Subject: Palletizing robot for carton lines

Hello,

We build and sell packing-line machinery to food and drink plants, and our customers want a robot that stacks closed cartons on pallets. Please design a palletizing robot arm, ready to anchor to the floor, with a carton gripper. The control cabinet is ours.

It must carry 80 kg, gripper included, and reach 2,061 mm from its centre of turning to the wrist. Pallets stand on the floor all round it. Loads are built 2 m high, out to 1.5 m from the centre. Some conveyors slope, so it must also tilt a load 10° either way. Typical cartons measure 580 × 190 × 200 mm and weigh 6 kg. They stand tight together, so only their tops are free.

Top speeds should be 170°/s in each arm movement and 350°/s when turning the load. It may run slower with heavy loads far out. It should return to a taught place within 0.5 mm.

The halls are dusty, and no grease may reach the cartons. If power fails, the load must stay up. The three main movements need hard end stops that survive a run-in at setting speed.

The anchored foot may cover 800 mm square of floor. The whole machine must stay under 900 kg, and the arm must lift on a truck with 80 × 40 mm tines. Supplies are 400 V three-phase, 4 kW on average, and air at 6 bar. The tool face must follow ISO 9409-1-80-6-M8. A plant fitter must be able to change any motor without opening a joint.

We expect to sell 400 a year as a middle-priced machine: cost matters, but a stopped line costs our customers more. We are machinists and fitters. We won't pay for permanent moulds or dies at this volume, and we can't heat-treat large castings ourselves.

Regards,
Head of product, packing machinery

# The design

## What the pallet asks of the arm

The load alone puts 80 × 9.81 × 1.916 = 1,504 N m on the shoulder at full reach. With the arm's own weight I estimate 3,430 N m there and 1,460 at the elbow. The waist carries no gravity torque, but must swing about 600 kg m².

Height matters as much as reach. To set a carton's top at 2 m, the wrist axis must stand at 2.42 m, because the gripper takes 246 mm and the wrist 175.

## Five driven joints on a stand

A four-axis palletizer with levelling rods is simpler, but its tool always stays level, so it can't tilt a load. I therefore drive the pitch as a fifth joint.

The links are 145 mm forward, 870 up the lower arm, and 1,025 along by 210 across for the forearm: 145 + 870 + 1,046 = 2,061 mm. Bolted straight to the floor, the arm would have its shoulder at 540 mm and reach only about 0.51 m out at the top layer. An 850 mm welded stand raises the shoulder to 1,390 mm, and the reach there becomes 1.76 m. Its foot plate is 720 mm square.

## Keeping weight away from the wrist

Motors at the wrist would need no long shafts. But the two wrist motors weigh 5.5 kg each, and moving them out there would add about 80 N m at the elbow, even with the shafts' weight saved. That makes some 1,540 N m against the 1,520 available. They sit behind the elbow housing instead.

For the same reason the elbow housing, forearm and wrist fork are A356 aluminium. The base, turret, lower arm and short wrist neck are ductile iron.

## Turning with cables through the middle

A waist motor on the axis would block the cables, so it stands 122 mm behind. A 24-tooth pinion drives a 98-tooth gear on a hollow 35:1 cycloidal reducer, 143:1 in all. At 170°/s the motor turns at 4,050 rpm, of 5,000 allowed. The peak of 4,900 N m gives about 8 rad/s² at full reach.

Tooth play matters little ahead of the reducer: 0.2 mm at the gear becomes 0.2 / 98 / 35 × 2,061 = 0.12 mm at the wrist.

## Shoulder and elbow

These motors lie on their joint axes, on the left, and the lower arm hangs on the right. The reducers' own main bearings carry the joints.

- **Shoulder:** 28 N m × 162 × 0.85 = 3,856 N m, limited to the reducer's 3,700, against 3,430 needed.
- **Elbow:** 11.5 × 156 × 0.85 = 1,520 N m, against 1,460. This is the thinnest margin in the arm.

Eighteen M12 screws hold the lower arm to the shoulder reducer. At 70 kN each they grip 18 × 70 × 0.15 × 0.093 = 17.6 kN m, against a peak of 9.25. The elbow housing's throat has 15 mm walls, and I estimate 73 MPa there at peak torque, against a yield of 165. Fatigue governs, though, and still needs its own sum.

## Two shafts through the forearm

The pitch motor turns a 28 mm tube, and the flange motor a 16 mm shaft inside it. Nested mitre gears turn both drives through the wrist.

- **Pitch:** 46/26 × 80 = 142:1 gives 305 N m. Eighty kilograms hanging 0.52 m below the axis and tilted 10° ask 71 N m. The pitch could take the load about 0.3 m off centre, but at full reach the elbow's spare 60 N m allows only 60 / 785 = 0.08 m outward.
- **Flange:** 40/32 × 41 = 51:1 gives 110 N m. At 350°/s the inner shaft runs at 2,400 rpm; I estimate that it whirls at 3,100.

The tube is located at the wrist and floats at the elbow, because the aluminium forearm grows more than the steel. A shim pack behind each mitre gear sets its mesh.

## Taking cartons by their tops

Side clamps need gaps between cartons, so the gripper uses vacuum. Sixteen 58 mm cups hang under an 820 mm aluminium beam. At 0.6 bar I count 125 N a cup. Each ejector feeds four cups, and its valve is open without current. Ten cups reach the stated carton, but the third ejector would also grip a neighbour, so two ejectors lift it: 1,000 N for a weight of 59 N. A valve in each stem shuts if it finds no carton.

## How the pieces are made

At 400 a year, sand patterns pay and dies don't. The castings therefore have draft and machining stock, and cores where they are hollow. The foundry delivers the aluminium ones in T6.

Flat covers, the stop lever and the harness carriers are laser-cut plate, bent where needed. Shafts, sleeves and caps are turned. Spur gears are hobbed from 16MnCr5 and hardened. 

Motors, reducers, mitre gears, bearings, seals, cups and ejectors are bought.

## Cables, grease and end stops

The wires rise in a greased sleeve through an acetal-lined tube. They twist over 480 mm, so half a turn makes 375° a metre. The air hose beside them spins in a swivel. Outside, the trunk runs in conduit and loops past shoulder and elbow. The gripper's lead is a free arch 1,350 mm long, enough to wind once round the forearm.

Lip seals and O-rings close the grease chambers. The seals on the shoulder and elbow input gears are FKM, as they run at 10.8 and 9.3 m/s.

Fixed waist stops would cost part of the full circle. A dog under the turret therefore tips a lever from one cheek to the other, and the waist stops at about 182° each way. Shoulder and elbow have cast dogs with urethane pads.

## Putting it together, taking motors out

The waist reducer is screwed under the turret, then to the base from inside it, and a cover shuts the sole. Eight M20 bolts hold the base on the stand: 8 × 100 kN × 0.15 × 0.24 m = 29 kN m. Lower arm, elbow and a bench-built forearm and wrist follow, then the harness.

The waist motor drops down an open well in the turret's hood. The other four pull straight off their faces. The arm must be propped first, as each brake leaves with its motor.

## Check against the brief

- **Reach:** met, 2,061 mm.
- **Payload:** 80 kg at full reach is to be tested. By estimate the elbow has only 4% in hand and the shoulder 7%, which allows the load's centre no more than 0.08 m outside the flange's. Before release both torques must be recalculated from weighed parts.
- **Stack:** met, 1.76 m out at 2 m high, and 1.61 with the carton lifted over its neighbours, against 1.5.
- **All round:** met, ±180°.
- **Tilt:** met in travel, 15° either way for the stated stacks. At full reach, 80 kg tilted 10° outward asks about 1,530 N m of the elbow, just over its rating, so that must be brief, and stays open until the motor's heating is worked out or a larger one chosen. Tilting drags the flange slightly, which the controller must correct. Beyond 10° of forward pitch, the gripper mustn't be turned under the forearm, or its lead mast hits it; the controller must bar this.
- **Speeds:** met as top speeds by gearing and motor speed: the fastest, the shoulder's, turns at 162 × 170 / 6 = 4,590 rpm of 5,000. Cycle times under load are to be tested.
- **Return within 0.5 mm:** to be tested.
- **Cartons held by their tops:** met by calculation, 1,000 N on eight cups against 59, and 2,000 on sixteen against the 677 of a full 69 kg, if kept under 0.5 g sideways.
- **Dust and grease:** to be tested. The forearm's drain shows a worn seal.
- **Power failure:** missed for the carton if the whole hall is cut off, and to be tested for the arm. Every motor has a brake that sets when the current fails. The ejectors' valves are normally open, as valves that need current to open would let the carton go. The vacuum therefore stays on while there is air, but a cut to the whole hall stops the compressor too. A check valve in the regulator's outlet then keeps the air from running back, but the hoses alone hold too little. An air tank is needed behind it, which the model lacks. The tank holds the carton only while its air lasts. Its size must be worked out from the air that all four ejectors use, as all their valves open in a cut, and from how long a carton must stay up, which the brief doesn't say. Before release the hold must be tried with the power cut.
- **End stops:** to be tested. I expect the waist's to take 330 J unharmed, which is 60°/s fully loaded. A faster overrun bends the lever.
- **Foot:** met, 720 mm square. The rear connectors overhang it. The pull on its four M24 anchors has yet to be calculated.
- **Mass:** met, 769 kg in all by estimate, against 900.
- **Truck tines:** met for size, as three brackets have pockets of 90 × 86 mm. The lift itself is to be tested.
- **Supply:** built for 400 V and 6 bar. The motors total 10.7 kW rated, so the 4 kW average is to be tested.
- **Tool face:** met, ISO 9409-1-80-6-M8: six M8 on an 80 mm circle, 50 mm pilot.
- **Motor change:** met, with no joint opened. The harness over the waist motor must be unclamped first.
- **Tooling:** met if the gripper beam's extruded profile can be bought from stock; otherwise the beam must change to one that can. No other piece of ours needs a permanent mould or die, and heat treatment of castings is left to the foundry.
- **Price:** not costed. Nor are the lives of reducers and bearings known, on which stopped lines depend; both are due before release.

Two wearing parts remain. The gripper's lead bends tightly near the ends of flange and pitch travel, and the trunk's loops flex on about 70 mm at the shoulder and 50 at the elbow. Both bends must be checked against the cables' limits, and eased if too tight.

design.py (build123d, millimetres) builds the pieces and their assembly, and ends with product, the parts list, where each made piece names the folder of its shop programs. Its other words: bodies: what moves as one, the first standing still; joins: how the copies of a body hold; joints: a tree, each at 0 in the pose drawn; couples: gears, screws, belts and cables; followers: pushed along until they touch; order: each copy with the way it comes from, and how far; show: about six seconds of the product at work; stands: false if it is held, hung or bolted down; mounted: what a wall, door or bench holds; pushed: stays until it is moved on; yearly: how many are made in a year; spec: the ratings, loads, sizes and flows of such a product; drives: what moves each axis; tools: tool points with their payload; harnesses: wires and cables with their ends, holds and runs, cut to length; tolerances: datums, sizes and fits that matter, by piece. Part 1 of 5:

FILE: design.py
"""Five-axis palletizing arm, 80 kg and 2061 mm reach, on its pedestal, with a vacuum gripper.

Each link is drawn in its own frame: origin on its axis, x forward, y to the robot's left (the motor side), z up,
as it lies with the lower arm upright, the forearm level and the flange down.
"""
import functools
import math
from bisect import bisect
from itertools import accumulate
from typing import NamedTuple

from build123d import *


# ---- Axes
SHOULDER_X, SHOULDER_Z = 145, 540
ARM_LENGTH = 870
FOREARM_Z, FOREARM_LENGTH = 210, 1025
FLANGE_DROP = 175
PEDESTAL_HEIGHT = 850
WAIST_ANGLE, SHOULDER_ANGLE, ELBOW_ANGLE, FLANGE_ANGLE = 42, -2, 53, 43
FLANGE_MARK = 180  # with the flange at its zero the lead's mast points forward, so that the lead wraps alike both ways
PITCH_ANGLE = -SHOULDER_ANGLE - ELBOW_ANGLE
FOREARM_DIP, FLANGE_TILT = 170, 15
TRAVEL = {"waist": (-180, 180), "shoulder": (-90, 135), "elbow": (-161, 80), "pitch": (-FOREARM_DIP - FLANGE_TILT, 35), "flange": (-360, 360)}
DRAFT = 1.5
SLOPE = math.tan(math.radians(DRAFT))
PLAY, LARGE_PLAY = 0.04, 0.08  # on the diameter of pilots and slip fits, taken off the shaft; the latter on the reducers
GRIP = 0.01  # interference of a bearing ring that turns under its load: k5 on a shaft, M6 in a bore
SQUEEZED = 0.8  # what is left of a gasket's or O-ring's thickness
LEAD = 0.4  # lead-in chamfer
STOCK = 3  # left on cast faces for machining
PRINT = 30  # length of core prints
PITCHES = {3: 0.5, 4: 0.7, 5: 0.8, 6: 1, 8: 1.25, 10: 1.5, 12: 1.75, 16: 2, 20: 2.5}
CLEAR = {3: 3.4, 4: 4.5, 5: 5.5, 6: 6.6, 8: 9, 10: 11, 12: 13.5, 16: 17.5, 20: 22}
KEYS = {10: (3, 3, 1.8), 12: (4, 4, 2.5), 16: (5, 5, 3), 22: (6, 6, 3.5), 28: (8, 7, 4)}  # DIN 6885: width, height, depth in the shaft
SET_SCREW, DOG_POINT = (6, 8), (4, 1.5)  # ISO 4028: diameter and length
SLOTS = {d: (wide, deep) for d, (wide, _, deep) in KEYS.items()} | {24: DOG_POINT}  # keyseats; the thin pitch tube takes a set screw's dog instead
DRILL_ANGLE = 140
FORE, AFT, LEFT, RIGHT, UP, DOWN = (1, 0, 0), (-1, 0, 0), (0, 1, 0), (0, -1, 0), (0, 0, 1), (0, 0, -1)


class Holes(NamedTuple):
    """Like holes: their mouths, the way out of the metal, and a counterbore (diameter, depth) if they have one."""
    at: list
    out: tuple
    d: float
    depth: float
    kind: str = "drill"  # or tap, ream
    blind: bool = False
    head: tuple = ()
    fine: float = 0
    angle: float = DRILL_ANGLE

    @property
    def pitch(self):
        return self.fine or PITCHES[self.d]

    @property
    def drill_d(self):
        return round(self.d - self.pitch + 0.01, 1) if self.kind == "tap" else round(self.d - 0.2 * (self.kind == "ream"), 2)

    @property
    def drill_depth(self):
        return self.depth + self.blind * (3 * self.pitch if self.kind == "tap" else 0.5)


class Bore(NamedTuple):
    """A stepped round seat: (diameter, depth) from the mouth inward."""
    at: tuple
    out: tuple
    steps: list


class Slot(NamedTuple):
    """A blind slot with round ends."""
    at: tuple
    out: tuple
    wide: float
    long: float
    depth: float
    along: tuple = FORE


class Spot(NamedTuple):
    """A round machined face; all that stands up to `high` over it is taken off."""
    at: tuple
    out: tuple
    d: float
    high: float = 8


class Square(NamedTuple):
    """A square machined face, with the corners that the face mill leaves."""
    at: tuple
    out: tuple
    side: float
    corner: float
    high: float = 2 * STOCK


class Flat(NamedTuple):
    """A machined face between two opposite corners."""
    a: tuple
    b: tuple
    out: tuple
    high: float = 9


def polar(r, angle, about=(0, 0)):
    return about[0] + r * math.cos(math.radians(angle)), about[1] + r * math.sin(math.radians(angle))


def circle_of(d, count, first=0, about=(0, 0)):
    return [polar(d / 2, first + 360 * k / count, about) for k in range(count)]


def corners(x, y, about=(0, 0)):
    return [(about[0] + u, about[1] + v) for u, v in ((x, y), (-x, y), (-x, -y), (x, -y))]


def oblong(x0, x1, y0, y1, r=0):
    return [(x1, y1, r), (x0, y1, r), (x0, y0, r), (x1, y0, r)]


def on_x(x, points):
    return [(x, y, z) for y, z in points]


def on_y(y, points):
    return [(x, y, z) for x, z in points]


def on_z(z, points):
    return [(x, y, z) for x, y in points]


class Turned(NamedTuple):
    """A turned piece from z = start upward: (diameter, z of its upper end) outside and inside. The ends are chamfered."""
    start: float
    outside: list
    inside: list = []
    lead: float = LEAD

    @property
    def end(self):
        return self.outside[-1][1]


class Gear(NamedTuple):
    module: float
    teeth: int
    z0: float
    z1: float

    @property
    def tip(self):
        return self.module * (self.teeth + 2)


class Plate(NamedTuple):
    """A flat piece: corners (x, y, radius) or a diameter, thickness, round holes (diameter, places) and windows."""
    edge: list | int
    thick: float
    holes: list = []
    windows: list = []


# ---- Motors: z = 0 on the flange, the shaft toward +z, the sockets toward +x
class Motor(NamedTuple):
    side: float
    flange: float
    pilot: float
    circle: float
    screw: int
    length: float
    brake: tuple  # diameter, length
    encoder: tuple
    shaft: tuple  # diameter, shoulder, end
    end_screw: int
    key: float


LARGE = Motor(180, 18, 114.3, 200, 12, 150, (124, 45), (95, 38), (28, 6, 43), 8, 28)
SHORT = LARGE._replace(length=118)  # the same frame with a shorter stack
MEDIUM = Motor(130, 14, 110, 145, 8, 118, (112, 42), (80, 33), (22, 6, 40), 8, 25)
SMALL = Motor(100, 12, 80, 115, 6, 112, (88, 42), (70, 32), (16, 27, 64), 5, 28)
MOTOR_PILOT, SOCKET_RISE = 4, 5
PLUG_D, PLUG_THREAD, PLUG_ELBOW, PLUG_TAIL, PLUG_EXIT = 40, 12, 30, 56, (0, -0.9, -0.4)  # the large motor's angled power plug, M40 x 1.5


# ---- Cycloidal reducers: z = 0 on the seat of the case, the carrier toward +z
class Reducer(NamedTuple):
    flange: tuple  # diameter, from, to
    case: tuple
    carrier: tuple
    bore: float
    case_holes: list
    case_screw: int
    carrier_holes: list
    carrier_screw: int
    case_ring: float  # bores of the O-rings
    carrier_ring: float
    spigot: float = 0
    dowels: list = []


def three_groups(d, first, step, count):
    return [polar(d / 2, first + 120 * g + step * (k - (count - 1) / 2)) for g in range(3) for k in range(count)]


WAIST_MOTOR_ANGLE = 180
WAIST_CASE_AT = circle_of(282, 16, WAIST_MOTOR_ANGLE + 360 / 32)[1:-1]  # none beside the pinion
WAIST = Reducer((310, 0, 32), (250, -7, 100), (226, 5, 105), 98, [(x, -y) for x, y in WAIST_CASE_AT], 12, circle_of(176, 12, 15), 12, 256, 140, 130)
SHOULDER = Reducer((290, 0, 28), (240, -40, 61), (216, -36, 70), 33, circle_of(269, 16, 360 / 32), 12, three_groups(186, 90, 15, 6), 12, 244, 156)
ELBOW = Reducer((238, 0, 24), (190, -36, 49), (170, -32, 58), 29, circle_of(218, 16, 360 / 32), 10, three_groups(144, 270, 17, 5), 10, 194, 116)
# The wrist's carriers are dowelled. Against shocks of 2050 and 610 N m, the pitch's holds 1640 N m by its screws and 1150 by its dowels, the flange's 375 and 930;
# the latter's dowels let the tool flange on in one position only
CARRIER_DOWEL, DOWEL_PLAY, DOWEL_POSITION = 8, 0.1, 0.05  # the pilot centres each carrier; its dowels are tight in it, and have play in the piece that it is screwed to
PITCH_CARRIER_AT = [polar(38, side * (90 + 25 * (k - 2.5))) for side in (1, -1) for k in range(6)]
PITCH = Reducer((159, -20, 0), (118, -38, 22), (100, -34, 28), 36, circle_of(143, 16, 360 / 32), 6, PITCH_CARRIER_AT, 8, 123, 88, 58, circle_of(76, 2))
FLANGE = Reducer((110, 0, 30), (86, -8, 34), (78, -7, 36), 22, circle_of(100, 12, 15), 5, circle_of(38, 10, 18), 6, 86, 0, dowels=[polar(31, 60), polar(31, -60)])
SPIGOT, CORD, GROOVE = 4, 3, 2.4

# ---- Pedestal
STAND, STAND_TOP, STAND_FOOT, STAND_WALL = 560, 25, 20, 5
LEG = (125, 75, PEDESTAL_HEIGHT - STAND_TOP - STAND_FOOT)
SIDE_RAIL = (75, 75, STAND - 2 * LEG[0])
END_RAIL = (75, 50, STAND - 2 * LEG[1])
TUBE_R, MID_RAIL_DROP = 8, 270
FOOT_BOLTS_AT = corners(200, 160) + corners(115, 192.5)
FOOT_DOWELS_AT = [(195, 195), (-195, -195)]
TOP_PLATE = Plate(oblong(-288, 288, -288, 288, 10), STAND_TOP, [(200, [(0, 0)])])
TOP_TAPS = Holes(on_z(STAND_TOP, FOOT_BOLTS_AT), UP, 20, STAND_TOP, "tap")
TOP_DOWELS = Holes(on_z(STAND_TOP, FOOT_DOWELS_AT), UP, 12, 16, "ream", True)
FOOT_DOWEL_LONG, DIAMOND_LAND, DIAMOND_ANGLE = 36, 2, 30  # a round dowel locates the base; a diamond pin, its lands across the line between them, only keeps it from turning
DIAMOND_FIT = 0.02  # p6, so that its lands stay as they are set
FOOT_PLATE = Plate(oblong(-360, 360, -360, 360, 20), STAND_FOOT, [(26, corners(320, 320))], [oblong(-140, 140, -180, 180, 30)])  # for four M24 floor anchors
REGULATOR_AT, REGULATOR_SCREWS_AT = (-STAND / 2, -294, -200), circle_of(52, 2)
REGULATOR_TAB = Plate(oblong(-72, 36, -22, 22, 5), 6)
TAB_TAPS = Holes(on_z(REGULATOR_TAB.thick, REGULATOR_SCREWS_AT), UP, 5, REGULATOR_TAB.thick, "tap")

# ---- Harness clamps
CLAMP_RISE, CLAMP_SPAN, CLAMP_WIDE, CLAMP_HIGH, CLAMP_SINK = 30, 46, 24, 50, 6.5
TRUNK_D, CONDUIT_D, GROMMET_BORE = 24, 30, 15
CLIP_BORE, LEAD_CLIP_BORE, CLIP_RISE = 15, 19.2, 18


def clamp_feet(at, heading):
    return circle_of(CLAMP_SPAN, 2, heading + 90, at)


# ---- Base
FOOT_HALF, FOOT_THICK, FOOT_WAIST, PAD = 227.5, 28, 207, 5
BASE_FOOT_R, BASE_RIM_R, BASE_RIM_Z, BASE_WELL_R, BASE_WALL = 182, 168, 186, 142, 22
DECK_Z, DECK_THICK = 120, 26
BOX_X, BOX_HALF, BOX_WALL, LID_Z = -380, 140, 17, 190
LID_MID, LID_HALF = (-282, 0), (82, 122)
BOX_FLOOR = PAD + BOX_WALL
BASE_CLAMP_AT = (-240, 0)
PLATE_SCREWS_AT = [(y, z) for y in (-128, 0, 128) for z in (14, 96, 177) if y or z != 96]
LID_SCREWS_AT = corners(LID_HALF[0] - 12, LID_HALF[1] - 12, LID_MID)
BASE_SOLE = Flat((-230, -230, 0), (230, 230, 0), DOWN)
BASE_BACK = Flat((BOX_X, -145, -8), (BOX_X, 145, 190), AFT)
BASE_LID_SEAT = Flat((LID_MID[0] - LID_HALF[0] - 2, -LID_HALF[1] - 2, LID_Z), (LID_MID[0] + LID_HALF[0] + 2, LID_HALF[1] + 2, LID_Z), UP)
BASE_DECK = Spot((0, 0, DECK_Z), UP, 256)
BASE_SEAT = Bore((0, 0, DECK_Z), UP, [(WAIST.spigot, 6), (98, 12), (75.2, 12 + 2 * SQUEEZED), (70, DECK_THICK)])
BASE_BOLTS = Holes(on_z(FOOT_THICK + 2, FOOT_BOLTS_AT), UP, 22, FOOT_THICK + 2, head=(38, 2))
BASE_DOWELS = Holes(on_z(FOOT_THICK + 2, FOOT_DOWELS_AT), UP, 12, FOOT_THICK + 2, "ream")
BASE_TOOLING = Holes(on_z(FOOT_THICK + 2, corners(45, 192) + [(196, 112), (196, -112)]), UP, 8, FOOT_THICK + 2 - PAD)  # hold it on the machine
BASE_CARRIER_HOLES = Holes(on_z(DECK_Z - DECK_THICK, WAIST.carrier_holes), DOWN, CLEAR[12], DECK_THICK, head=(22, 2))  # reached through the sole
TUBE_SCREWS_AT = circle_of(84, 4, 45)
BASE_TUBE_TAPS = Holes(on_z(DECK_Z - 12, TUBE_SCREWS_AT), UP, 5, 8, "tap", True)
BASE_LID_TAPS = Holes(on_z(LID_Z, LID_SCREWS_AT), UP, 6, 11, "tap", True)
BASE_PLATE_TAPS = Holes(on_x(BOX_X, PLATE_SCREWS_AT), AFT, 6, 13, "tap", True)
BASE_CLAMP_TAPS = Holes(on_z(PAD, clamp_feet(BASE_CLAMP_AT, 0)), DOWN, 6, BOX_WALL, "tap")
GASKET = 1
LID_SEAT = oblong(LID_MID[0] - LID_HALF[0], LID_MID[0] + LID_HALF[0], -LID_HALF[1], LID_HALF[1], 12)
LID_OPENING = oblong(LID_MID[0] - 58, LID_MID[0] + 58, -96, 96, 16)
LID_GASKET = Plate(LID_SEAT, GASKET, [(CLEAR[6], LID_SCREWS_AT)], [LID_OPENING])
LID = Plate(oblong(BOX_X - 22, LID_MID[0] + LID_HALF[0], -BOX_HALF + 4, BOX_HALF - 4, 8), 4, [(CLEAR[6], LID_SCREWS_AT)])
SOLE_OPENING_R, SOLE_SCREWS_AT = 130, circle_of(286, 8, 22.5)  # a sealed cover shuts the wiring's room from below
BASE_COVER_SEAT = Spot((0, 0, PAD + 4), DOWN, 310, 5)
BASE_COVER_TAPS = Holes(on_z(PAD + 4, SOLE_SCREWS_AT), DOWN, 5, BOX_WALL - 4, "tap")
AIR_SWIVEL_AT = (6, -18)  # under the cable tube, beside the way of the wires
SOLE_COVER = Plate(304, 2, [(CLEAR[5], SOLE_SCREWS_AT), (CLEAR[8], [(AIR_SWIVEL_AT[0], -AIR_SWIVEL_AT[1])])])  # seen from below
SOLE_GASKET = Plate(SOLE_COVER.edge, GASKET, [SOLE_COVER.holes[0], (2 * SOLE_OPENING_R + 6, [(0, 0)])])
BASE_LEAD_TAP = Holes([(-196, 202, FOOT_THICK + 2)], UP, 6, 14, "tap", True)  # for the cell's earth lead
EARTH_BAR_AT, EARTH_BAR_SCREWS_AT = (-284, 88), circle_of(88, 2)
BASE_EARTH_TAPS = Holes(on_z(PAD, [(EARTH_BAR_AT[0] + x, EARTH_BAR_AT[1]) for x, _ in EARTH_BAR_SCREWS_AT]), DOWN, 5, BOX_WALL, "tap")
BASE_DRAIN = Holes([(0, -184.5, 105)], RIGHT, 10, 10, "tap", True, fine=1)  # the waist's old grease leaves under the reducer
BASE_DRAIN_WAYS = [Holes(BASE_DRAIN.at, RIGHT, BASE_DRAIN.drill_d, 125, blind=True, angle=118), Holes([(0, -60, DECK_Z - 6)], UP, 8, 8, blind=True, angle=118)]

# Waist stop: a dog under the turret, with a urethane buffer on each flank, tips a lever from one cheek of its pocket to the other, so that the waist passes 180 degrees by two each way.
# Buffer, lever and arm take 330 J unharmed, 60 degrees a second with 80 kg at full reach; in a faster overrun the lever bends before its pivot does, and is changed
LEVER_AT, LEVER_LEAN, LEVER_WIDE, LEVER_SEAT, LEVER_BOSS = (181, 0, 64), 20, 36, 13.5, 95
STOP_LEVER = Plate([(side * LEVER_WIDE / 2, z, r) for side, z, r in ((1, 190, 5), (-1, 190, 5), (-1, -20, 17), (1, -20, 17))], 25)
LEVER_EYE = Holes([(0, 0, STOP_LEVER.thick)], UP, 20, STOP_LEVER.thick, "ream")
BASE_PIVOT = [Holes([LEVER_AT], FORE, LEVER_EYE.d, LEVER_SEAT - 0.5, "ream", True, angle=118), Holes([LEVER_AT], FORE, 16, LEVER_AT[0] - BASE_WELL_R, "tap")]
WAIST_DOG_R, WAIST_DOG_TIP = 222, 20

# Connector plate, drawn in (y, z)
POWER_AT, SIGNAL_AT, USER_AT, AIR_AT, BOARD_AT, BATTERY_AT, EARTH_AT = (-82, 82), (-16, 74), (66, 50), (16, 153), (72, 112), (-50, 148), (-104, 154)
POWER_LONG, SIGNAL_LONG, INLET_WIDE, INLET_HIGH = 93, 73, 43, 28  # housings 16B and 10B, with holes at 103 x 32 and 83 x 32
BOARD, BOARD_THICK, BOARD_HOLES, STANDOFF = (76, 48), 1.6, corners(33, 19), 8
USER_SCREWS_AT, BATTERY_SCREWS_AT = corners(17.5, 17.5), [(-26, 0), (26, 0)]  # shell size 24
SPARE_PORT_AT, TYPE_SCREWS_AT = (AIR_AT[0] + 35, AIR_AT[1]), corners(22, 15)
TYPE_PLATE = Plate(oblong(-28, 28, -21, 21, 3), 2, [(CLEAR[4], TYPE_SCREWS_AT)])
LOCK_WASHER, FOOT_WASHER = (4.3, 8, 0.5), (6.4, 11, 0.7)  # bite through zinc and paint under the earth lugs


def inlet_screws(long, about=(0, 0)):
    return corners(16, long / 2 + 5, about)


CONNECTOR_TAPS = Holes(on_z(4, inlet_screws(POWER_LONG, POWER_AT) + inlet_screws(SIGNAL_LONG, SIGNAL_AT) + corners(17.5, 17.5, USER_AT)
                            + [(BATTERY_AT[0] + y, BATTERY_AT[1]) for y, _ in BATTERY_SCREWS_AT] + [EARTH_AT] + corners(*TYPE_SCREWS_AT[0], BOARD_AT)), UP, 4, 4, "tap")
CONNECTOR_PLATE = Plate(oblong(-137, 137, 5, 186, 8), 4, [(CLEAR[6], PLATE_SCREWS_AT), (36, [USER_AT]), (17, [AIR_AT, SPARE_PORT_AT])],
                        [oblong(y - 17.5, y + 17.5, z - long / 2 + 4, z + long / 2 - 4, 3) for (y, z), long in ((POWER_AT, POWER_LONG), (SIGNAL_AT, SIGNAL_LONG))])
STANDOFF_HOLES = Holes(on_z(4, corners(33, 19, BOARD_AT)), UP, 4.2, 4, "ream")
PLATE_GASKET = Plate(CONNECTOR_PLATE.edge, GASKET, [(CLEAR[6], PLATE_SCREWS_AT)], [oblong(-119, 119, 22, 169, 8)])
PLATE_X = BOX_X - GASKET * SQUEEZED - CONNECTOR_PLATE.thick

# ---- Waist drive
CENTRE_TEETH, WAIST_PINION_TEETH = Gear(2, 98, 247, 265), Gear(2, 24, 24, 44)
WAIST_MOTOR_AT = polar(CENTRE_TEETH.teeth + WAIST_PINION_TEETH.teeth, WAIST_MOTOR_ANGLE)
CABLE_TUBE = Turned(DECK_Z - DECK_THICK, [(70 - PLAY, 108), (96, 114), (70 - PLAY, 290)], [(60, 284), (64, 290)], 1)
TUBE_HOLES = Holes(on_z(108, TUBE_SCREWS_AT), DOWN, CLEAR[5], 6)
TUBE_LINER = Turned(CABLE_TUBE.start - 4, [(59, 254), (60.08, CABLE_TUBE.inside[0][1]), (63.8, CABLE_TUBE.end), (59, CABLE_TUBE.end + 6)], [(49, CABLE_TUBE.end + 6)], 2)  # keeps the harness off the steel
CENTRE_GEAR = Turned(240, [(120, 247), (CENTRE_TEETH.tip, 265), (85, 268), (80 + GRIP, 278)], [(84, 245), (74, 278)])
GEAR_SCREWS_AT = circle_of(104, 6)
CENTRE_GEAR_HOLES = Holes(on_z(265, GEAR_SCREWS_AT), UP, CLEAR[6], 25, head=(11, 10))
WAIST_PINION = Turned(6, [(42, 24), (WAIST_PINION_TEETH.tip, 44)], [(28, 44)])

# ---- Turret: its floor, which carries the waist's drive
FLOOR_Z0, FLOOR_Z1, DRUM_R = 225, 291, 158
FLOOR_HIGH = FLOOR_Z1 - FLOOR_Z0
APRON_Z, APRON_THICK = 286, 40
APRON = [(186, -20), (150, -120, 60), (122, -256, 6), (36, -298, 6), (6, -214, 30), (-118, -186, 60), (-222, -104, 40), (-228, -20)]  # the floor's open right side
# Pad and heading of each transport bracket. The two on the left lie in line for one 80 x 40 tine of a fork, clear of the hood; the three eyes surround the centre of mass,
# with the lower arm leant back for transport. The one on the right takes the other tine
BRACKET_PAD, BRACKET_HEADING, BRACKET_SPAN, PAD_HALF = (92, 208), 116, 66, 47
BRACKETS_AT = [(BRACKET_PAD, BRACKET_HEADING), (polar(432, BRACKET_HEADING + 90, BRACKET_PAD), BRACKET_HEADING), ((78, -274), BRACKET_HEADING - 180)]
BRACKET_PADS = [Plane((*at, APRON_Z), x_dir=(*polar(1, heading), 0)) for at, heading in BRACKETS_AT]
PAD_ROOTS = [[(36, 120), (168, 110)], [(-322, -34, 14), (-200, -48), (-200, 40)]]  # where the two left pads grow out of the hood
REST_FEET = [[(88, 200), (134, 200), (131, 232), (97, 232)], [(40, -298), (72, -298), (80, -266), (36, -266)]]  # cast on two pads to rest on the machine's table, and milled off with them
BRACKET_TAPS = [Holes([tuple(pad.from_local_coords(at)) for at in circle_of(BRACKET_SPAN, 2, 90)], tuple(pad.x_dir), 12, 22, "tap", True) for pad in BRACKET_PADS]
SHELF_SCREWS_AT = [polar(186, a) for a in (230, 246, 262)]
FLOOR_SOLE = Spot((0, 0, FLOOR_Z0), DOWN, 2 * DRUM_R + 8)
FLOOR_SEAT = Bore((0, 0, FLOOR_Z0), DOWN, [(250, 8), (208, 43), (100, 53), (94, 55), (85, 63), (76, FLOOR_HIGH + 5)])  # pilot, gear room, bearing, relief, seal, cable tube
FLOOR_CASE_TAPS = Holes(on_z(FLOOR_Z0, WAIST_CASE_AT), DOWN, 12, 25, "tap", True)
FLOOR_MOTOR_FACE = Square((*WAIST_MOTOR_AT, FLOOR_Z1), UP, SHORT.side + 4, 25)
FLOOR_MOTOR_PILOT = Spot((*WAIST_MOTOR_AT, FLOOR_Z1 - 5), UP, SHORT.pilot, 5)
PINION_ROOM_D, PINION_ROOM_Z = 58, 232
FLOOR_MOTOR_TAPS = Holes(on_z(FLOOR_Z1, circle_of(SHORT.circle, 4, WAIST_MOTOR_ANGLE + 45, WAIST_MOTOR_AT)), UP, 12, 30, "tap")
FLOOR_SHELF_FACE = Square((-105, -216, FLOOR_Z1), UP, 202, 25, 15)
FLOOR_SHELF_TAPS = Holes(on_z(FLOOR_Z1, SHELF_SCREWS_AT), UP, 8, 24, "tap")
FLOOR_TOOLING = Holes(on_z(APRON_Z + APRON_THICK / 2, [(135, -125), (100, -215), (40, -200), (-275, -22)]), UP, 8, APRON_THICK)  # hold it on the machine
FLOOR_PORTS = Holes(on_z(APRON_Z + APRON_THICK / 2 - 1.3, [(26, -84), (50, -84)]), UP, 10, 38, "tap", fine=1)


# ---- End stops of shoulder and elbow: a dog on the lower arm has a buffer on each flank, which it squeezes against a cast lug
class Stop(NamedTuple):
    at: tuple  # the middle of the dog's flanks, on the lower arm
    long: float
    swing: list  # the dog's direction at both ends of the range, seen from the other link
    lug: list  # along the dog, and away from the buffer's face
    lug_y: float


DOG, BUFFER_WIDE, BUFFER_HIGH, BUFFER_PLATE, OVERRUN = 36, 36, 20, 5, 2
SHOULDER_STOP = Stop((12, -94, 177), 50, [90 - a for a in TRAVEL["shoulder"]], oblong(105, 202, 0, 39, 5), -112)
SHOULDER_BUTTRESS = [(105, 0, 5), (202, 0, 5), (202, 36, 20), (172, 110, 40), (177, 212, 0), (140, 212, 0), (136, 110, 40), (105, 40, 20)]  # the rear lug, which stands on the floor
ELBOW_STOP = Stop((0, -103, ARM_LENGTH - 139), 32, [a - 90 for a in TRAVEL["elbow"]], [(100, 0, 4), (153, 0, 4), (142, 32, 60), (120, 64, 12), (70, 42, 4)], -120)


def buffer_screws(stop):
    return circle_of(stop.long - 17, 2)


WAIST_BUFFER_AT = polar(BUFFER_WIDE / 2 + 3, 90 - LEVER_LEAN, (WAIST_DOG_TIP / 2, FLOOR_Z0 - STOCK))  # the waist's dog carries two of the shoulder's buffers
WAIST_FLANKS = [Plane((-LEVER_AT[0] - 1 - STOP_LEVER.thick / 2, side * WAIST_BUFFER_AT[0], WAIST_BUFFER_AT[1]), x_dir=FORE, z_dir=(0, *polar(side, -side * LEVER_LEAN))) for side in (1, -1)]
FLOOR_BUFFER_TAPS = [Holes([tuple(flank.from_local_coords(at)) for at in buffer_screws(SHOULDER_STOP)], tuple(flank.z_dir), 6, 12.5, "tap", True) for flank in WAIST_FLANKS]

# ---- Turret: its hood, one skin that sweeps from the lip of the shoulder motor's mouth over ring, back and chin
HOOD_WALL, HOOD_RIGHT_Y, HOOD_EDGE = 16, -62, 14
HOOD_RIBS = [  # angle on the lip, x and z on the parting, swell beyond the lip, fullness
    (0, 297, 540, 0, 2.4), (25, 283, 604, 0, 2.4), (50, 243, 656, 0, 2.4), (75, 184, 687, 0, 2.4), (100, 112, 692, 0, 2.4), (122, 31, 675, 0, 2.5),
    (141, -55, 639, 0, 2.7), (158, -139, 588, 0, 2.9), (173, -212, 524, 2, 3.1), (187, -260, 448, 4, 3.3), (200, -272, 372, 6, 3.6), (212, -253, 306, 8, 4.2),
    (223, -200, 268, 12, 5.5), (235, -110, 260, 22, 7), (248, -5, 260, 34, 8), (262, 105, 260, 28, 7), (276, 205, 261, 8, 5), (289, 285, 272, -4, 3.2),
    (300, 336, 300, -12, 2.4), (310, 351, 338, -16, 2.1), (320, 326, 382, -12, 2.1), (331, 297, 428, -4, 2.2), (344, 293, 482, 0, 2.4)]
RING_R, MOUTH_BORE_R, LIP_ROUND = 148, 120, 5
LIP_R, LIP_Y, LIP_RISE, LIP_ANGLE = 130, 148, 26, 205  # the lip is slanted, and stands out furthest at this angle
SHOULDER_SEAT_Y, SHOULDER_MOTOR_Y = -70, 20
SHOULDER_AT = (SHOULDER_X, SHOULDER_Z)
# The hood is open above the waist motor and on its right: the tools, the motor and the driver for its screws come straight down this well
WELL_X, WELL_Y, WELL_TOP, PLUG_GAP_Y, PLUG_GAP_Z = (-222, -22), 96, 720, 24, 405
TURRET_GLAND_FACE = Spot((-25, 178, 405), LEFT, 62)
TURRET_GLAND_SEAT = Bore(TURRET_GLAND_FACE.at, LEFT, [(34, 34)])
TURRET_FACE = Spot((SHOULDER_X, SHOULDER_SEAT_Y, SHOULDER_Z), RIGHT, 2 * RING_R + 4)
TURRET_SEAT = Bore(TURRET_FACE.at, RIGHT, [(SHOULDER.case[0], 44)])
TURRET_MOTOR_FACE = Square((SHOULDER_X, SHOULDER_MOTOR_Y, SHOULDER_Z), LEFT, LARGE.side + 4.5, 31.5)
TURRET_MOTOR_SEAT = Bore(TURRET_MOTOR_FACE.at, LEFT, [(LARGE.pilot, 5), (62, 16), (50, 30)])
TURRET_CASE_TAPS = Holes(on_y(SHOULDER_SEAT_Y, [(SHOULDER_X + x, SHOULDER_Z + z) for x, z in SHOULDER.case_holes]), RIGHT, 12, 25, "tap", True)
TURRET_MOTOR_TAPS = Holes(on_y(SHOULDER_MOTOR_Y, circle_of(LARGE.circle, 4, 45, SHOULDER_AT)), LEFT, 12, 25, "tap", True)
TURRET_PORTS = Holes(on_y(SHOULDER_MOTOR_Y + STOCK, circle_of(210, 4, 90, SHOULDER_AT)), LEFT, 10, 43, "tap", fine=1)
HOOD_TAPS = [Holes([at], out, 6, 22, "tap") for at, out in (((-173, 112.6, 541), (-0.64, 0.39, 0.67)), ((-263.9, 55, 425), (-0.96, 0.12, 0.23)))]  # for the user's fittings, blanked with screws
HOOD_PAD = Plane((-12, 22, 535), z_dir=(-1, 0, -0.35))  # carries the clamp at the top of the harness's twisting length, and faces the well
HOOD_CLAMP_TAPS = Holes(on_z(HOOD_PAD.origin.Z, clamp_feet(tuple(HOOD_PAD.origin), 180)), tuple(HOOD_PAD.z_dir), 6, 13, "tap", True)

# ---- Lower arm
ARM_WALL, LOW_HUB_R, TOP_HUB_R = 12, 150, 120
ARM_ROWS = [  # along, outer y, inner y, half width, fullness
    (-LOW_HUB_R, -212, -119, LOW_HUB_R, 6), (15, -216, -119, 149, 6), (110, -236, -119, 128, 5), (200, -243, -120, 110, 4.5),
    (300, -247, -124, 104, 4), (440, -266, -132, 99, 3.4), (560, -272, -138, 96, 3), (700, -268, -136, 99, 3.4),
    (790, -238, -123, 110, 5), (855, -208, -119, 119, 6), (ARM_LENGTH + TOP_HUB_R, -196, -119, TOP_HUB_R, 6)]
ARM_ROOM = (140, 755)
SCOOP_Z, SCOOP_Y, SCOOP_R = 580, -158, 400
ARM_LUGS = [(152, -150, 66, 22, 18), (-128, -160, 160, 60, 44), (-108, -190, 690, 44, 40), (114, -170, 750, 44, 36)]  # x, y, z, length, width
ARM_PAD = (0, -274, 415)  # carries the harness clamp
CAP_D, CAP_THICK, CORE_HOLE_D = 88, 5, 74
ARM_CAP_SEATS = [Bore((0, -154, 560), LEFT, [(CAP_D, 6)]), Bore((0, -252, 290), RIGHT, [(CAP_D, 6)])]
CORE_CAP = Turned(0, [(CAP_D - 0.1, CAP_THICK)], lead=0.8)
HUB_WEB = 28


class Hub(NamedTuple):
    z: float
    y: float  # the carrier's face
    unit: Reducer
    recess_r: float
    relief_r: float


ARM_HUBS = [Hub(0, SHOULDER_SEAT_Y - SHOULDER.carrier[2], SHOULDER, 116, 68), Hub(ARM_LENGTH, -80 - ELBOW.carrier[2], ELBOW, 92, 50)]
ARM_SEATS = [Bore((0, h.y + 5, h.z), LEFT, [(h.unit.carrier[0], 5)]) for h in ARM_HUBS]
ARM_HOLES = [Holes(on_y(h.y - HUB_WEB - 2, [(x, h.z + z) for x, z in h.unit.carrier_holes]), RIGHT, CLEAR[h.unit.carrier_screw], HUB_WEB + 2,
                   head=(h.unit.carrier_screw + 8, 2)) for h in ARM_HUBS]
ARM_PORTS = Holes([p for h in ARM_HUBS for p in on_y(h.y - HUB_WEB - 2, circle_of(2 * h.relief_r - 32, 2, 0, (0, h.z)))], RIGHT, 10, HUB_WEB - 4, "tap", fine=1)
ARM_SPOTS = [Spot(ARM_PAD, RIGHT, 96), *(Spot(s.at, s.out, CAP_D + 20) for s in ARM_CAP_SEATS)]
ARM_CLAMP_TAPS = Holes(on_y(ARM_PAD[1], clamp_feet(ARM_PAD[::2], 90)), RIGHT, 6, 13, "tap", True)
ARM_BUFFER_TAPS = [Holes([(s.at[0] + out[0] * DOG / 2, s.at[1], s.at[2] + z) for z, _ in buffer_screws(s)], out, 6, 13, "tap", True) for s in (SHOULDER_STOP, ELBOW_STOP) for out in (FORE, AFT)]

# ---- Elbow housing
HEAD_X0, HEAD_X1, HOUSING_WALL = 150, 290, 12
HEAD_ROWS = [  # x, half width, bottom, top, fullness
    (142, 112, 119, 301, 4.5), (190, 112, 112, 308, 3.6), (245, 104, 108, 312, 2.4), (272, 101, 109, 311, 2.1), (298, 92, 118, 302, 2)]
CHAMBER_X = (170, 258)
HEAD_RIBS = [(230, 113), (256, 109)]  # x and y of the two ribs on the left
THROAT_ROWS = [(20, 56, -88, 96, 3), (100, 66, -66, 138, 4), (160, 72, -16, 152, 5), (215, 72, 44, 180, 3.5), (280, 56, 122, 215, 2.6)]
THROAT_BLEND = 10  # all round, where the throat meets the gear head
THROAT_WALL, THROAT_ROOM_X = 15, (60, 235)
HUB_R, HUB_Y, HUB_RECESS_R, ELBOW_SEAT_Y, ELBOW_MOTOR_Y = 123, 66, 90, -80, 10
USER_BOX_AT, AIR_PORT_AT, HEAD_PORTS_AT = (150, 76, 58), (180, 118, 185), [(205, 118, 240), (222, 118, 190)]
USER_BOX_SCREWS_AT, USER_BOX_SOCKETS_AT, USER_GLAND_ANGLE = circle_of(72, 4, 45), circle_of(29, 2, 90), 125
FLANGE_PINION_TEETH, FLANGE_GEAR_TEETH = Gear(1.5, 32, 27, 42), Gear(1.5, 40, 178, 191)
PITCH_PINION_TEETH, PITCH_GEAR_TEETH = Gear(1.5, 26, 50, 65), Gear(1.5, 46, 201, 214)
WRIST_MOTOR_Y = PITCH_GEAR_TEETH.module * (PITCH_PINION_TEETH.teeth + PITCH_GEAR_TEETH.teeth) / 2
ROOT_CIRCLE, NECK_CIRCLE = 152, 110  # a dowel on each keeps the pitch axis parallel to the elbow's
ROOT_SCREWS_AT, NECK_SCREWS_AT = circle_of(ROOT_CIRCLE, 12, 15), circle_of(NECK_CIRCLE, 8, 22.5)
BRIDGE_SCREWS_AT = [(-50, 280), (0, 280), (50, 280)]
HOUSING_FACE = Spot((0, ELBOW_SEAT_Y, 0), RIGHT, 2 * HUB_R + 4)
HOUSING_SEAT = Bore(HOUSING_FACE.at, RIGHT, [(ELBOW.case[0], 40)])
HOUSING_MOTOR_FACE = Square((0, ELBOW_MOTOR_Y, 0), LEFT, MEDIUM.side + 4, 20)
HOUSING_MOTOR_SEAT = Bore(HOUSING_MOTOR_FACE.at, LEFT, [(MEDIUM.pilot, 5), (55, 16), (45, 30)])
HOUSING_FRONT = Spot((HEAD_X1, 0, FOREARM_Z), FORE, 200, 10)
HOUSING_PILOT = Bore(HOUSING_FRONT.at, FORE, [(105.2, 2 * SQUEEZED), (100, HEAD_X1 - CHAMBER_X[1] + 1)])
HOUSING_BACK = Flat((HEAD_X0, -116, 159), (HEAD_X0, 116, 306), AFT)
HOUSING_WRIST_SEATS = [Bore((HEAD_X0, y, FOREARM_Z), AFT, [(SMALL.pilot, 5), (56, CHAMBER_X[0] - HEAD_X0 + 1)]) for y in (-WRIST_MOTOR_Y, WRIST_MOTOR_Y)]
HOUSING_SPOTS = [Spot(USER_BOX_AT, LEFT, 100), *(Spot(at, LEFT, 32) for at in (AIR_PORT_AT, *HEAD_PORTS_AT))]
HOUSING_CASE_TAPS = Holes(on_y(ELBOW_SEAT_Y, ELBOW.case_holes), RIGHT, 10, 24, "tap", True)
HOUSING_MOTOR_TAPS = Holes(on_y(ELBOW_MOTOR_Y, circle_of(MEDIUM.circle, 4, 45)), LEFT, 8, 19, "tap", True)
HOUSING_WRIST_TAPS = Holes([p for s in HOUSING_WRIST_SEATS for p in on_x(HEAD_X0, circle_of(SMALL.circle, 4, 45, s.at[1:]))], AFT, 6, 15, "tap", True)
HOUSING_BRIDGE_TAPS = Holes(on_x(HEAD_X0, BRIDGE_SCREWS_AT), AFT, 8, CHAMBER_X[0] - HEAD_X0, "tap")
HOUSING_ROOT_TAPS = Holes(on_x(HEAD_X1, [(y, FOREARM_Z + z) for y, z in ROOT_SCREWS_AT]), FORE, 10, 23, "tap", True)
HOUSING_DOWEL = Holes([(HEAD_X1, 0, FOREARM_Z + ROOT_CIRCLE / 2)], FORE, 8, 10, "ream", True)
HOUSING_USER_TAPS = Holes(on_y(USER_BOX_AT[1], circle_of(72, 4, USER_GLAND_ANGLE + 45, USER_BOX_AT[::2])), LEFT, 5, 13, "tap", True)
HOUSING_AIR_TAP = Holes([AIR_PORT_AT], LEFT, 6, 11, "tap", True)
HOUSING_HUB_PORTS = Holes(on_y(ELBOW_MOTOR_Y + STOCK, circle_of(154, 2)), LEFT, 10, 53, "tap", fine=1)
HOUSING_PORTS = Holes(HEAD_PORTS_AT, LEFT, 10, 28, "tap", fine=1)
HOUSING_EAR_HOLES = Holes(on_x(HEAD_X1 - 2, circle_of(56, 2, 0, (0, 324))), FORE, 9, 18)  # in the ear on top, by which it is slung and held on the machine

# ---- Forearm: z along it, from the elbow's axis
SNOUT_Z, ROOT_Z, COLLAR_Z, NECK_Z = 236, 308, 742, 853
FOREARM_SKIN = [(42, SNOUT_Z - STOCK), (42, 279, 3), (53, 279), (53, HEAD_X1 - 5.5, 2), (88, HEAD_X1 - 2), (88, ROOT_Z + 2, 2), (64, ROOT_Z + 5, 2), (63, 425, 30), (56, 445, 30),
                (55, COLLAR_Z, 5), (71, COLLAR_Z + 3, 5), (71, 824, 3), (63, 827, 2), (63, 835, 2), (67, 837, 2), (67, NECK_Z + 2)]
FOREARM_ROOM = [(20, SNOUT_Z - PRINT), (20, 268, 4), (28, 276, 4), (30, 300, 8), (54, 330, 12), (53, 420, 20), (46, 442, 20), (45, COLLAR_Z + 6, 8), (58, COLLAR_Z + 22, 8),
                (58, 800, 8), (32, 822, 6), (32, NECK_Z + PRINT)]
REAR_BEARING_Z = SNOUT_Z + 9  # behind the gear chamber's shaft seal
FOREARM_SEAT = Bore((0, 0, SNOUT_Z), DOWN, [(52, REAR_BEARING_Z + 17 - SNOUT_Z), (46, 38)])
NECK_PILOT = 76
FOREARM_PILOT = Bore((0, 0, NECK_Z), UP, [(NECK_PILOT + 5.2, 2 * SQUEEZED), (NECK_PILOT, 16)])
FOREARM_ENDS = [Spot((0, 0, SNOUT_Z), DOWN, 90), Spot((0, 0, NECK_Z), UP, 140)]
ROOT_SPIGOT = (100 - PLAY, 279)
FOREARM_HOLES = Holes(on_z(HEAD_X1, ROOT_SCREWS_AT), DOWN, CLEAR[10], ROOT_Z - HEAD_X1)
ROOT_BACK_D, NECK_BACK_D, BACK_FACE = 131, 95, 8  # the screw heads' seats are faced down to these diameters
FOREARM_NECK_TAPS = Holes(on_z(NECK_Z, NECK_SCREWS_AT), UP, 8, 18, "tap", True)
FOREARM_DOWELS = [Holes([(0, ROOT_CIRCLE / 2, HEAD_X1)], DOWN, 8, ROOT_Z - HEAD_X1, "ream"), Holes([(0, NECK_CIRCLE / 2, NECK_Z)], UP, 8, 10, "ream", True)]
FOREARM_CLIP_TAP = Holes([(70, 0, 345)], FORE, 6, 9, "tap", True)  # on its left
LEAD_LEAN = 5  # the gripper's lead rises from this clip, leaning forward
FOREARM_DRAIN = Holes([(0, -73, 792)], RIGHT, 10, 16, "tap", fine=1)  # at the low end of the dry forearm, where a worn seal tells

# ---- Wrist drive
PITCH_PINION = Turned(27, [(30, 50), (PITCH_PINION_TEETH.tip, 65)], [(16, 65)])
FLANGE_PINION = Turned(27, [(FLANGE_PINION_TEETH.tip, 42), (30, 65)], [(16, 65)])
# The pitch tube is located at the wrist, right behind its mitre gear, and floats at the elbow, as the forearm grows with heat.
# The flange shaft, which grows as the tube does, is located in the pitch gear and floats in the tube's mitre gear; so each shim pack sets one mesh and nothing else.
# At both ends one lip seal runs outside the tube and one inside it, and keep the grease out of the forearm and the tube
TUBE_SEAT, TIGHT = 24, 0.04  # both gears are pressed on the tube, and each is locked by a dog-point screw
WARM_FIT = 0.02  # the pitch gear goes on last, warmed to 100 C, as only the front bearing then backs the tube
FLANGE_GEAR = Turned(178, [(FLANGE_GEAR_TEETH.tip, 191), (22, 199), (16, 203)], [(10, 203)])
PITCH_GEAR = Turned(201, [(PITCH_GEAR_TEETH.tip, 214), (38, 232), (32, REAR_BEARING_Z)], [(21, FLANGE_GEAR.end), (TUBE_SEAT, REAR_BEARING_Z)])
PITCH_GEAR_GROOVE = (24.8, FLANGE_GEAR.end + 6, FLANGE_GEAR.end + 7.2)  # for a snap ring SB 24
PITCH_GEAR_TAP = Holes([(19, 0, 225)], FORE, SET_SCREW[0], 7.5, "tap")
SMALL_MITRE, LARGE_MITRE, TUBE_MITRE = (2, 16, 7, 10, 17, 29), *((2.5, 20, 9, bore, 34, 60) for bore in (22, TUBE_SEAT))  # module, teeth, face, bore, hub, mounting distance
MITRE_SET_TAP = Holes([(TUBE_MITRE[4] / 2, 0, 51)], FORE, SET_SCREW[0], 5.5, "tap")
SHIM = 1  # a pack behind each mitre gear, picked in steps of 0.05 to the measured mounting distance
SMALL_SEAT, LARGE_SEAT = SMALL_MITRE[5] + SHIM, LARGE_MITRE[5] + SHIM
INNER_BEARING_Z, FRONT_BEARING_Z = FOREARM_LENGTH - SMALL_SEAT - 6, FOREARM_LENGTH - LARGE_SEAT - 12
SEAL_TRACK = (27.9, FRONT_BEARING_Z - 12, FRONT_BEARING_Z)  # hardened, and plunge-ground within h11
PITCH_TUBE = Turned(217, [(TUBE_SEAT + WARM_FIT, REAR_BEARING_Z + 0.5), (25 + GRIP, REAR_BEARING_Z + 15), (28, SEAL_TRACK[1]), SEAL_TRACK[::2], (25 + GRIP, FRONT_BEARING_Z + 11.5),
                          (TUBE_SEAT + TIGHT, INNER_BEARING_Z - 5.5)], [(18, INNER_BEARING_Z - 5.5)])
PITCH_TUBE_SLOTS = [(TUBE_SEAT, z, 7) for z in (PITCH_GEAR_TAP.at[0][2], FOREARM_LENGTH - MITRE_SET_TAP.at[0][2])]  # shaft, middle, length
FLANGE_SHAFT = Turned(178.5, [(10 - PLAY / 2, FLANGE_GEAR.end + 0.5), (12 + GRIP, FLANGE_GEAR.end + 6), (16, INNER_BEARING_Z),  # it runs at 2400 rpm, and would whirl at 3100
                              (12 + GRIP, INNER_BEARING_Z + 5.5), (10 - PLAY / 2, FOREARM_LENGTH - 13.5)])
FLANGE_SHAFT_KEYS = [(10, 194, 12), (10, FOREARM_LENGTH - 23, 10)]
QUILL_Z, QUILL_D, QUILL_SCREWS_AT, SLEEVE_FLANGE = NECK_Z - 5, 54, circle_of(67, 4, 45), 5
QUILL = Turned(QUILL_Z - SLEEVE_FLANGE, [(75, QUILL_Z), (QUILL_D - PLAY / 2, FRONT_BEARING_Z + 17)], [(38, FRONT_BEARING_Z - 8), (42, FRONT_BEARING_Z), (47, FRONT_BEARING_Z + 17)])
QUILL_RING_GROOVE = (QUILL_D - 4 * SQUEEZED, FRONT_BEARING_Z - 7.3, FRONT_BEARING_Z - 4.7)
QUILL_GROOVE = (49.5, FRONT_BEARING_Z + 12, FRONT_BEARING_Z + 13.85)  # DIN 472
QUILL_HOLES = Holes(on_z(QUILL.start, QUILL_SCREWS_AT), DOWN, CLEAR[4], SLEEVE_FLANGE)
CROSS_Z, TRAIN_TEETH, SLEEVE_D, SLEEVE_END = -84, Gear(1.5, 28, 67.5, 79.5), 36, 66
BEVEL_SHAFT = Turned(13.5, [(10 - PLAY / 2, SMALL_SEAT), (12, TRAIN_TEETH.z1 - 0.5)])
BEVEL_SHAFT_KEYS = [(10, 23, 10), (12, 72, 10)]

SLEEVE_BORE = [(28, SMALL_SEAT + 8), (24, SLEEVE_END - 8), (28, SLEEVE_END)]
SLEEVE_Y, SLEEVE_SCREWS_AT, TRUNNION_Y, TRUNNION_SCREWS_AT = 57, circle_of(45, 4, 45), 36, circle_of(52, 4, 45)  # each slips into its bore and is screwed down on its flange
SLEEVE = Turned(SMALL_SEAT, [(SLEEVE_D - PLAY / 2, SLEEVE_Y), (53, SLEEVE_Y + SLEEVE_FLANGE), (SLEEVE_D, SLEEVE_END)], SLEEVE_BORE)
TRUNNION = Turned(SMALL_SEAT, [(SLEEVE_D - PLAY / 2, TRUNNION_Y), (60, TRUNNION_Y + SLEEVE_FLANGE), (42, SLEEVE_END - 12), (40 + GRIP, SLEEVE_END)], SLEEVE_BORE)
SLEEVE_HOLES, TRUNNION_HOLES = (Holes(on_z(y + SLEEVE_FLANGE, at), UP, CLEAR[4], SLEEVE_FLANGE) for y, at in ((SLEEVE_Y, SLEEVE_SCREWS_AT), (TRUNNION_Y, TRUNNION_SCREWS_AT)))
SPACER = Turned(SLEEVE_BORE[0][1], [(16, SLEEVE_BORE[1][1])], [(12.2, SLEEVE_BORE[1][1])], 0.3)  # keeps the end screw's pull off the balls
TRAIN_GEAR = Turned(SLEEVE_END, [(18, TRAIN_TEETH.z0), (TRAIN_TEETH.tip, TRAIN_TEETH.z1)], [(12, TRAIN_TEETH.z1)])
IDLER_GEAR = Turned(TRAIN_TEETH.z0, [(TRAIN_TEETH.tip, TRAIN_TEETH.z1)], [(19, 70), (22 - GRIP, TRAIN_TEETH.z1)])
IDLER_GEAR_GROOVE = (22.6, 77, 78.3)  # for a snap ring SB 22, which keeps the gear on its bearing
IDLER_PIN = Turned(50, [(10 + TIGHT, SLEEVE_END), (12, 70), (8, 76.8)])


def end_taps(shaft, *sizes):
    """Tapped holes for the end screws: in the upper end, then the lower."""
    return [Holes([(0, 0, z)], out, d, 9, "tap", True) for d, z, out in zip(sizes, (shaft.end, shaft.start), (UP, DOWN))]


FLANGE_SHAFT_TAPS, BEVEL_SHAFT_TAPS, IDLER_PIN_TAPS = end_taps(FLANGE_SHAFT, 4, 4), end_taps(BEVEL_SHAFT, 4, 4), end_taps(IDLER_PIN, 4)

# ---- Wrist neck: origin at the wrist's centre
NECK_X, NECK_HALF, NECK_HEAD_R, NECK_FLANGE_R, NECK_FLANGE = NECK_Z - FOREARM_LENGTH, 44, 51, 66, 20
NECK_ROWS = [(-160, 38, -39, 39, 2.4), (-120, 36, -36, 36, 2.4), (-62, 37, -36, 36, 2.8), (-20, 39, -36, 36, 3.2)]
NECK_ROOM = [(28.5, NECK_X - PRINT), (28.5, -94, 3), (24, -82, 3), (24, -58, 3), (28.5, -52, 3), (28.5, 28, 14), (0, 29)]
NECK_FACES = [Spot((0, -NECK_HALF, 0), RIGHT, 108), Spot((0, NECK_HALF, 0), LEFT, 108)]
NECK_SEAT = Bore((0, -NECK_HALF, 0), RIGHT, [(PITCH.spigot, 31), (SLEEVE_D, NECK_HALF + TRUNNION_Y + 1)])
NECK_RECESS = Bore((0, NECK_HALF, 0), LEFT, [(62, NECK_HALF - TRUNNION_Y), (SLEEVE_D + 5.2, NECK_HALF - TRUNNION_Y + 2 * SQUEEZED)])  # an O-ring lies under the trunnion's flange
NECK_SPIGOT = (NECK_PILOT - PLAY, QUILL_Z - FOREARM_LENGTH)
NECK_END = Spot((NECK_SPIGOT[1], 0, 0), AFT, 90)
NECK_QUILL_SEAT = (QUILL_D, -92, -52)
NECK_HOLES = Holes(on_x(NECK_X, NECK_SCREWS_AT), AFT, CLEAR[8], NECK_FLANGE)
NECK_DOWEL = Holes([(NECK_X, 0, NECK_CIRCLE / 2)], AFT, 8, NECK_FLANGE, "ream")
NECK_CARRIER_TAPS = Holes(on_y(-NECK_HALF, PITCH.carrier_holes), RIGHT, 8, 14, "tap", True)
NECK_CARRIER_DOWELS = Holes(on_y(-NECK_HALF, PITCH.dowels), RIGHT, CARRIER_DOWEL + DOWEL_PLAY, 10, "ream", True)
NECK_QUILL_TAPS = Holes(on_x(NECK_SPIGOT[1], QUILL_SCREWS_AT), AFT, 4, 9, "tap", True)
NECK_TRUNNION_TAPS = Holes(on_y(TRUNNION_Y, TRUNNION_SCREWS_AT), LEFT, 4, 9, "tap", True)
NECK_PORT_FACES = [Spot((0, 0, 48 * out[2]), out, 24) for out in (UP, DOWN)]  # grease goes in above the mitre gears and out below them
NECK_PORTS = [Holes([face.at], face.out, 10, 21.5, "tap", fine=1) for face in NECK_PORT_FACES]

# ---- Wrist fork, its covers and the tool flange
GAP_Y, RIM_Y, COVER_Y, PITCH_SEAT_Y = 47, SLEEVE_END, 93, -72
DISC_R, TEAR_ANGLE, TEAR_Z, TEAR_R = 80, 19, -116, 30
NOSE_Z = -120
BRIDGE_ROWS = [(-128, 56, 56, 2), (-120, 57, 57, 2), (-108, 58, 56, 2.3), (-98, 60, 53, 2.8), (-84, 60, 45, 4), (-72, 60, 32, 5), (-64, 60, 21, 5), (-56, 60, 7, 5)]  # z, half across, half along, fullness
COVER_SCREWS_AT = [polar(69, a) for a in (0, 60, 120, 180)] + [(x * s, z) for s in (1, -1) for x, z in ((54, -55), (34, -100))]
TRAIN_ROOM_R = 27
FORK_FACES = [Flat((-84, RIM_Y, -120), (84, RIM_Y, 84), LEFT), Flat((-84, PITCH_SEAT_Y, -120), (84, PITCH_SEAT_Y, 84), RIGHT)]
FORK_NOSE = Spot((0, 0, NOSE_Z), DOWN, 120, 10)
FORK_BEARING_SEAT = Bore((0, RIM_Y, 0), LEFT, [(62, RIM_Y - GAP_Y + 1)])
FORK_CROSS_BORE = Bore((0, RIM_Y, CROSS_Z), LEFT, [(2 * TRAIN_ROOM_R, RIM_Y - SLEEVE_Y), (SLEEVE_D, RIM_Y + 20)])
FORK_PITCH_SEAT = Bore((0, PITCH_SEAT_Y, 0), RIGHT, [(PITCH.case[0], 26)])
FORK_NOSE_SEAT = Bore((0, 0, NOSE_Z), DOWN, [(FLANGE.case_ring + 5.2, 2 * SQUEEZED), (FLANGE.case[0], 9), (38, 32)])
FORK_PIN_HOLE = Holes([(0, RIM_Y, CROSS_Z / 2)], LEFT, 10, RIM_Y - GAP_Y + 1, "ream")
FORK_SLEEVE_TAPS = Holes(on_y(SLEEVE_Y, [(x, CROSS_Z + z) for x, z in SLEEVE_SCREWS_AT]), LEFT, 4, 9, "tap", True)
FORK_PORTS = [Holes([(57 * out[0], 0, -100)], out, 10, 10, "tap", True, fine=1) for out in (FORE, AFT)]  # grease for the last mitre gears and the reducer under them
FORK_WAYS = [Holes(port.at, port.out, port.drill_d, 39.5) for port in FORK_PORTS]
FORK_COVER_TAPS = Holes(on_y(RIM_Y, COVER_SCREWS_AT), LEFT, 5, 12, "tap", True)
FORK_CASE_TAPS = Holes(on_y(PITCH_SEAT_Y, PITCH.case_holes), RIGHT, 6, 15, "tap", True)
FORK_NOSE_TAPS = Holes(on_z(NOSE_Z, FLANGE.case_holes), DOWN, 5, 12, "tap", True)
FORK_TOOLING = [Holes(on_y(y, [(47, -75), (-47, -75), (0, 71.5)]), out, CLEAR[6], abs(y) - GAP_Y) for y, out in ((RIM_Y + 4, LEFT), (PITCH_SEAT_Y - 4, RIGHT))]  # hold it on the machine
FORK_WELLS = [Holes(holes.at, holes.out, 13, 10, blind=True, angle=118) for holes in FORK_TOOLING]
COVER_HIGH, COVER_WALL = COVER_Y - RIM_Y - GASKET, 6
COVER_ROOM = [(58, 16, 24), (34, 52, 24), (-34, 52, 24), (-58, 16, 24), (-TRAIN_ROOM_R + 3, CROSS_Z - TRAIN_ROOM_R + 1, 24), (TRAIN_ROOM_R - 3, CROSS_Z - TRAIN_ROOM_R + 1, 24)]


def tear_corner(side, z, r):
    """A corner on the flank of the wrist's cheek, 1 mm inside its edge."""
    return side * ((DISC_R - 1) / math.cos(math.radians(TEAR_ANGLE)) + z * math.tan(math.radians(TEAR_ANGLE))), z, r


COVER_GASKET = Plate([tear_corner(side, DISC_R - 1, DISC_R - 2) for side in (1, -1)] + [tear_corner(side, TEAR_Z, TEAR_R) for side in (-1, 1)], GASKET, [(CLEAR[5], COVER_SCREWS_AT)], [COVER_ROOM])
COVER_FACE = Flat((-84, -120, 0), (84, 84, 0), DOWN)
COVER_HOLES = Holes(on_z(COVER_HIGH, COVER_SCREWS_AT), UP, CLEAR[5], COVER_HIGH, head=(10, 7))
COVER_PORTS = Holes(on_z(COVER_HIGH, [(0, -62), (0, 30)]), UP, 10, COVER_WALL, "tap", fine=1)
REDUCER_CAP = Turned(0, [(PITCH.flange[0], 8), (128, 24), (84, 32)], [(PITCH.case[0], 20)], 1)
CAP_HOLES = Holes(on_z(0, PITCH.case_holes), DOWN, CLEAR[6], 8)
CAP_PORTS = Holes(on_z(REDUCER_CAP.end, circle_of(44, 2, 90)), UP, 10, 12, "tap", fine=1)
FLANGE_THICK, FLANGE_PILOT, FLANGE_WEB = 19, 22, 6.5
TOOL_FLANGE = Turned(0, [(100, 15), (76, FLANGE_THICK)], [(50, 6), (49, FLANGE_THICK - FLANGE_WEB), (FLANGE_PILOT, FLANGE_THICK)], 0.8)  # ISO 9409-1-80-6-M8
TOOL_SCREWS_AT = circle_of(80, 6, 30)
TOOL_TAPS = Holes(on_z(0, TOOL_SCREWS_AT), DOWN, 8, FLANGE_THICK, "tap")
TOOL_DOWELS = [Holes([(42, 0, 0)], DOWN, 6, 10, "ream", True), Holes([(-40, 0, 0)], DOWN, 8, FLANGE_THICK, "ream")]
TOOL_FLANGE_HOLES = Holes(on_z(FLANGE_THICK, FLANGE.carrier_holes), UP, CLEAR[6], FLANGE_WEB)
TOOL_CARRIER_DOWELS = Holes(on_z(FLANGE_THICK, FLANGE.dowels), UP, CARRIER_DOWEL + DOWEL_PLAY, 9, "ream", True)

# ---- Harness carriers
CARRIER_THICK = 8
SHELF_CLAMP_AT, SHELF_HEADING = (-160, -200), 265
EAR_CLAMP_AT, EAR_HEADING = (0, 84), 60  # in (x, z); on the shelf's upright ear, it sends the trunk up past the shoulder and over the transport bracket
EAR_X0, EAR_X1, EAR_Y, EAR_BEND_R = -52, -8, -270, 12
EAR_ROOT = EAR_BEND_R + CARRIER_THICK
HARNESS_SHELF = Plate([(EAR_X1, EAR_Y + EAR_ROOT), (EAR_X1, -196, 12), (-14, -164, 12), (-126, -122, 12), (-196, -180, 8), (-196, -220, 8), (EAR_X0, -230, 10), (EAR_X0, EAR_Y + EAR_ROOT)], CARRIER_THICK,
                      [(CLEAR[8], SHELF_SCREWS_AT)])
SHELF_EAR = [(EAR_X0, EAR_ROOT), (EAR_X0, 70, 20), (-30, 116, 8), (38, 116, 8), (38, 62, 10), (EAR_X1, 34, 10), (EAR_X1, EAR_ROOT)]
SHELF_TAPS = [Holes(on_z(CARRIER_THICK, clamp_feet(SHELF_CLAMP_AT, SHELF_HEADING)), UP, 6, CARRIER_THICK, "tap"), Holes(on_y(EAR_Y, clamp_feet(EAR_CLAMP_AT, EAR_HEADING)), RIGHT, 6, CARRIER_THICK, "tap")]
BRIDGE_CLAMPS = [((-318, 232), 90), ((-170, 345), 0), ((20, 345), 0)]  # in (y, z)
BRIDGE_CLIPS_AT = [((116, 292), -60), ((146, 312), -55)]
HARNESS_BRIDGE = Plate([(130, 266, 8), (162, 316, 12), (42, 382, 10), (-240, 382, 90), (-356, 290, 60), (-356, 212, 10), (-280, 212, 10), (-280, 250, 20), (-215, 304, 40), (-120, 304, 30), (-80, 266, 10)], CARRIER_THICK,
                       [(CLEAR[8], BRIDGE_SCREWS_AT)])
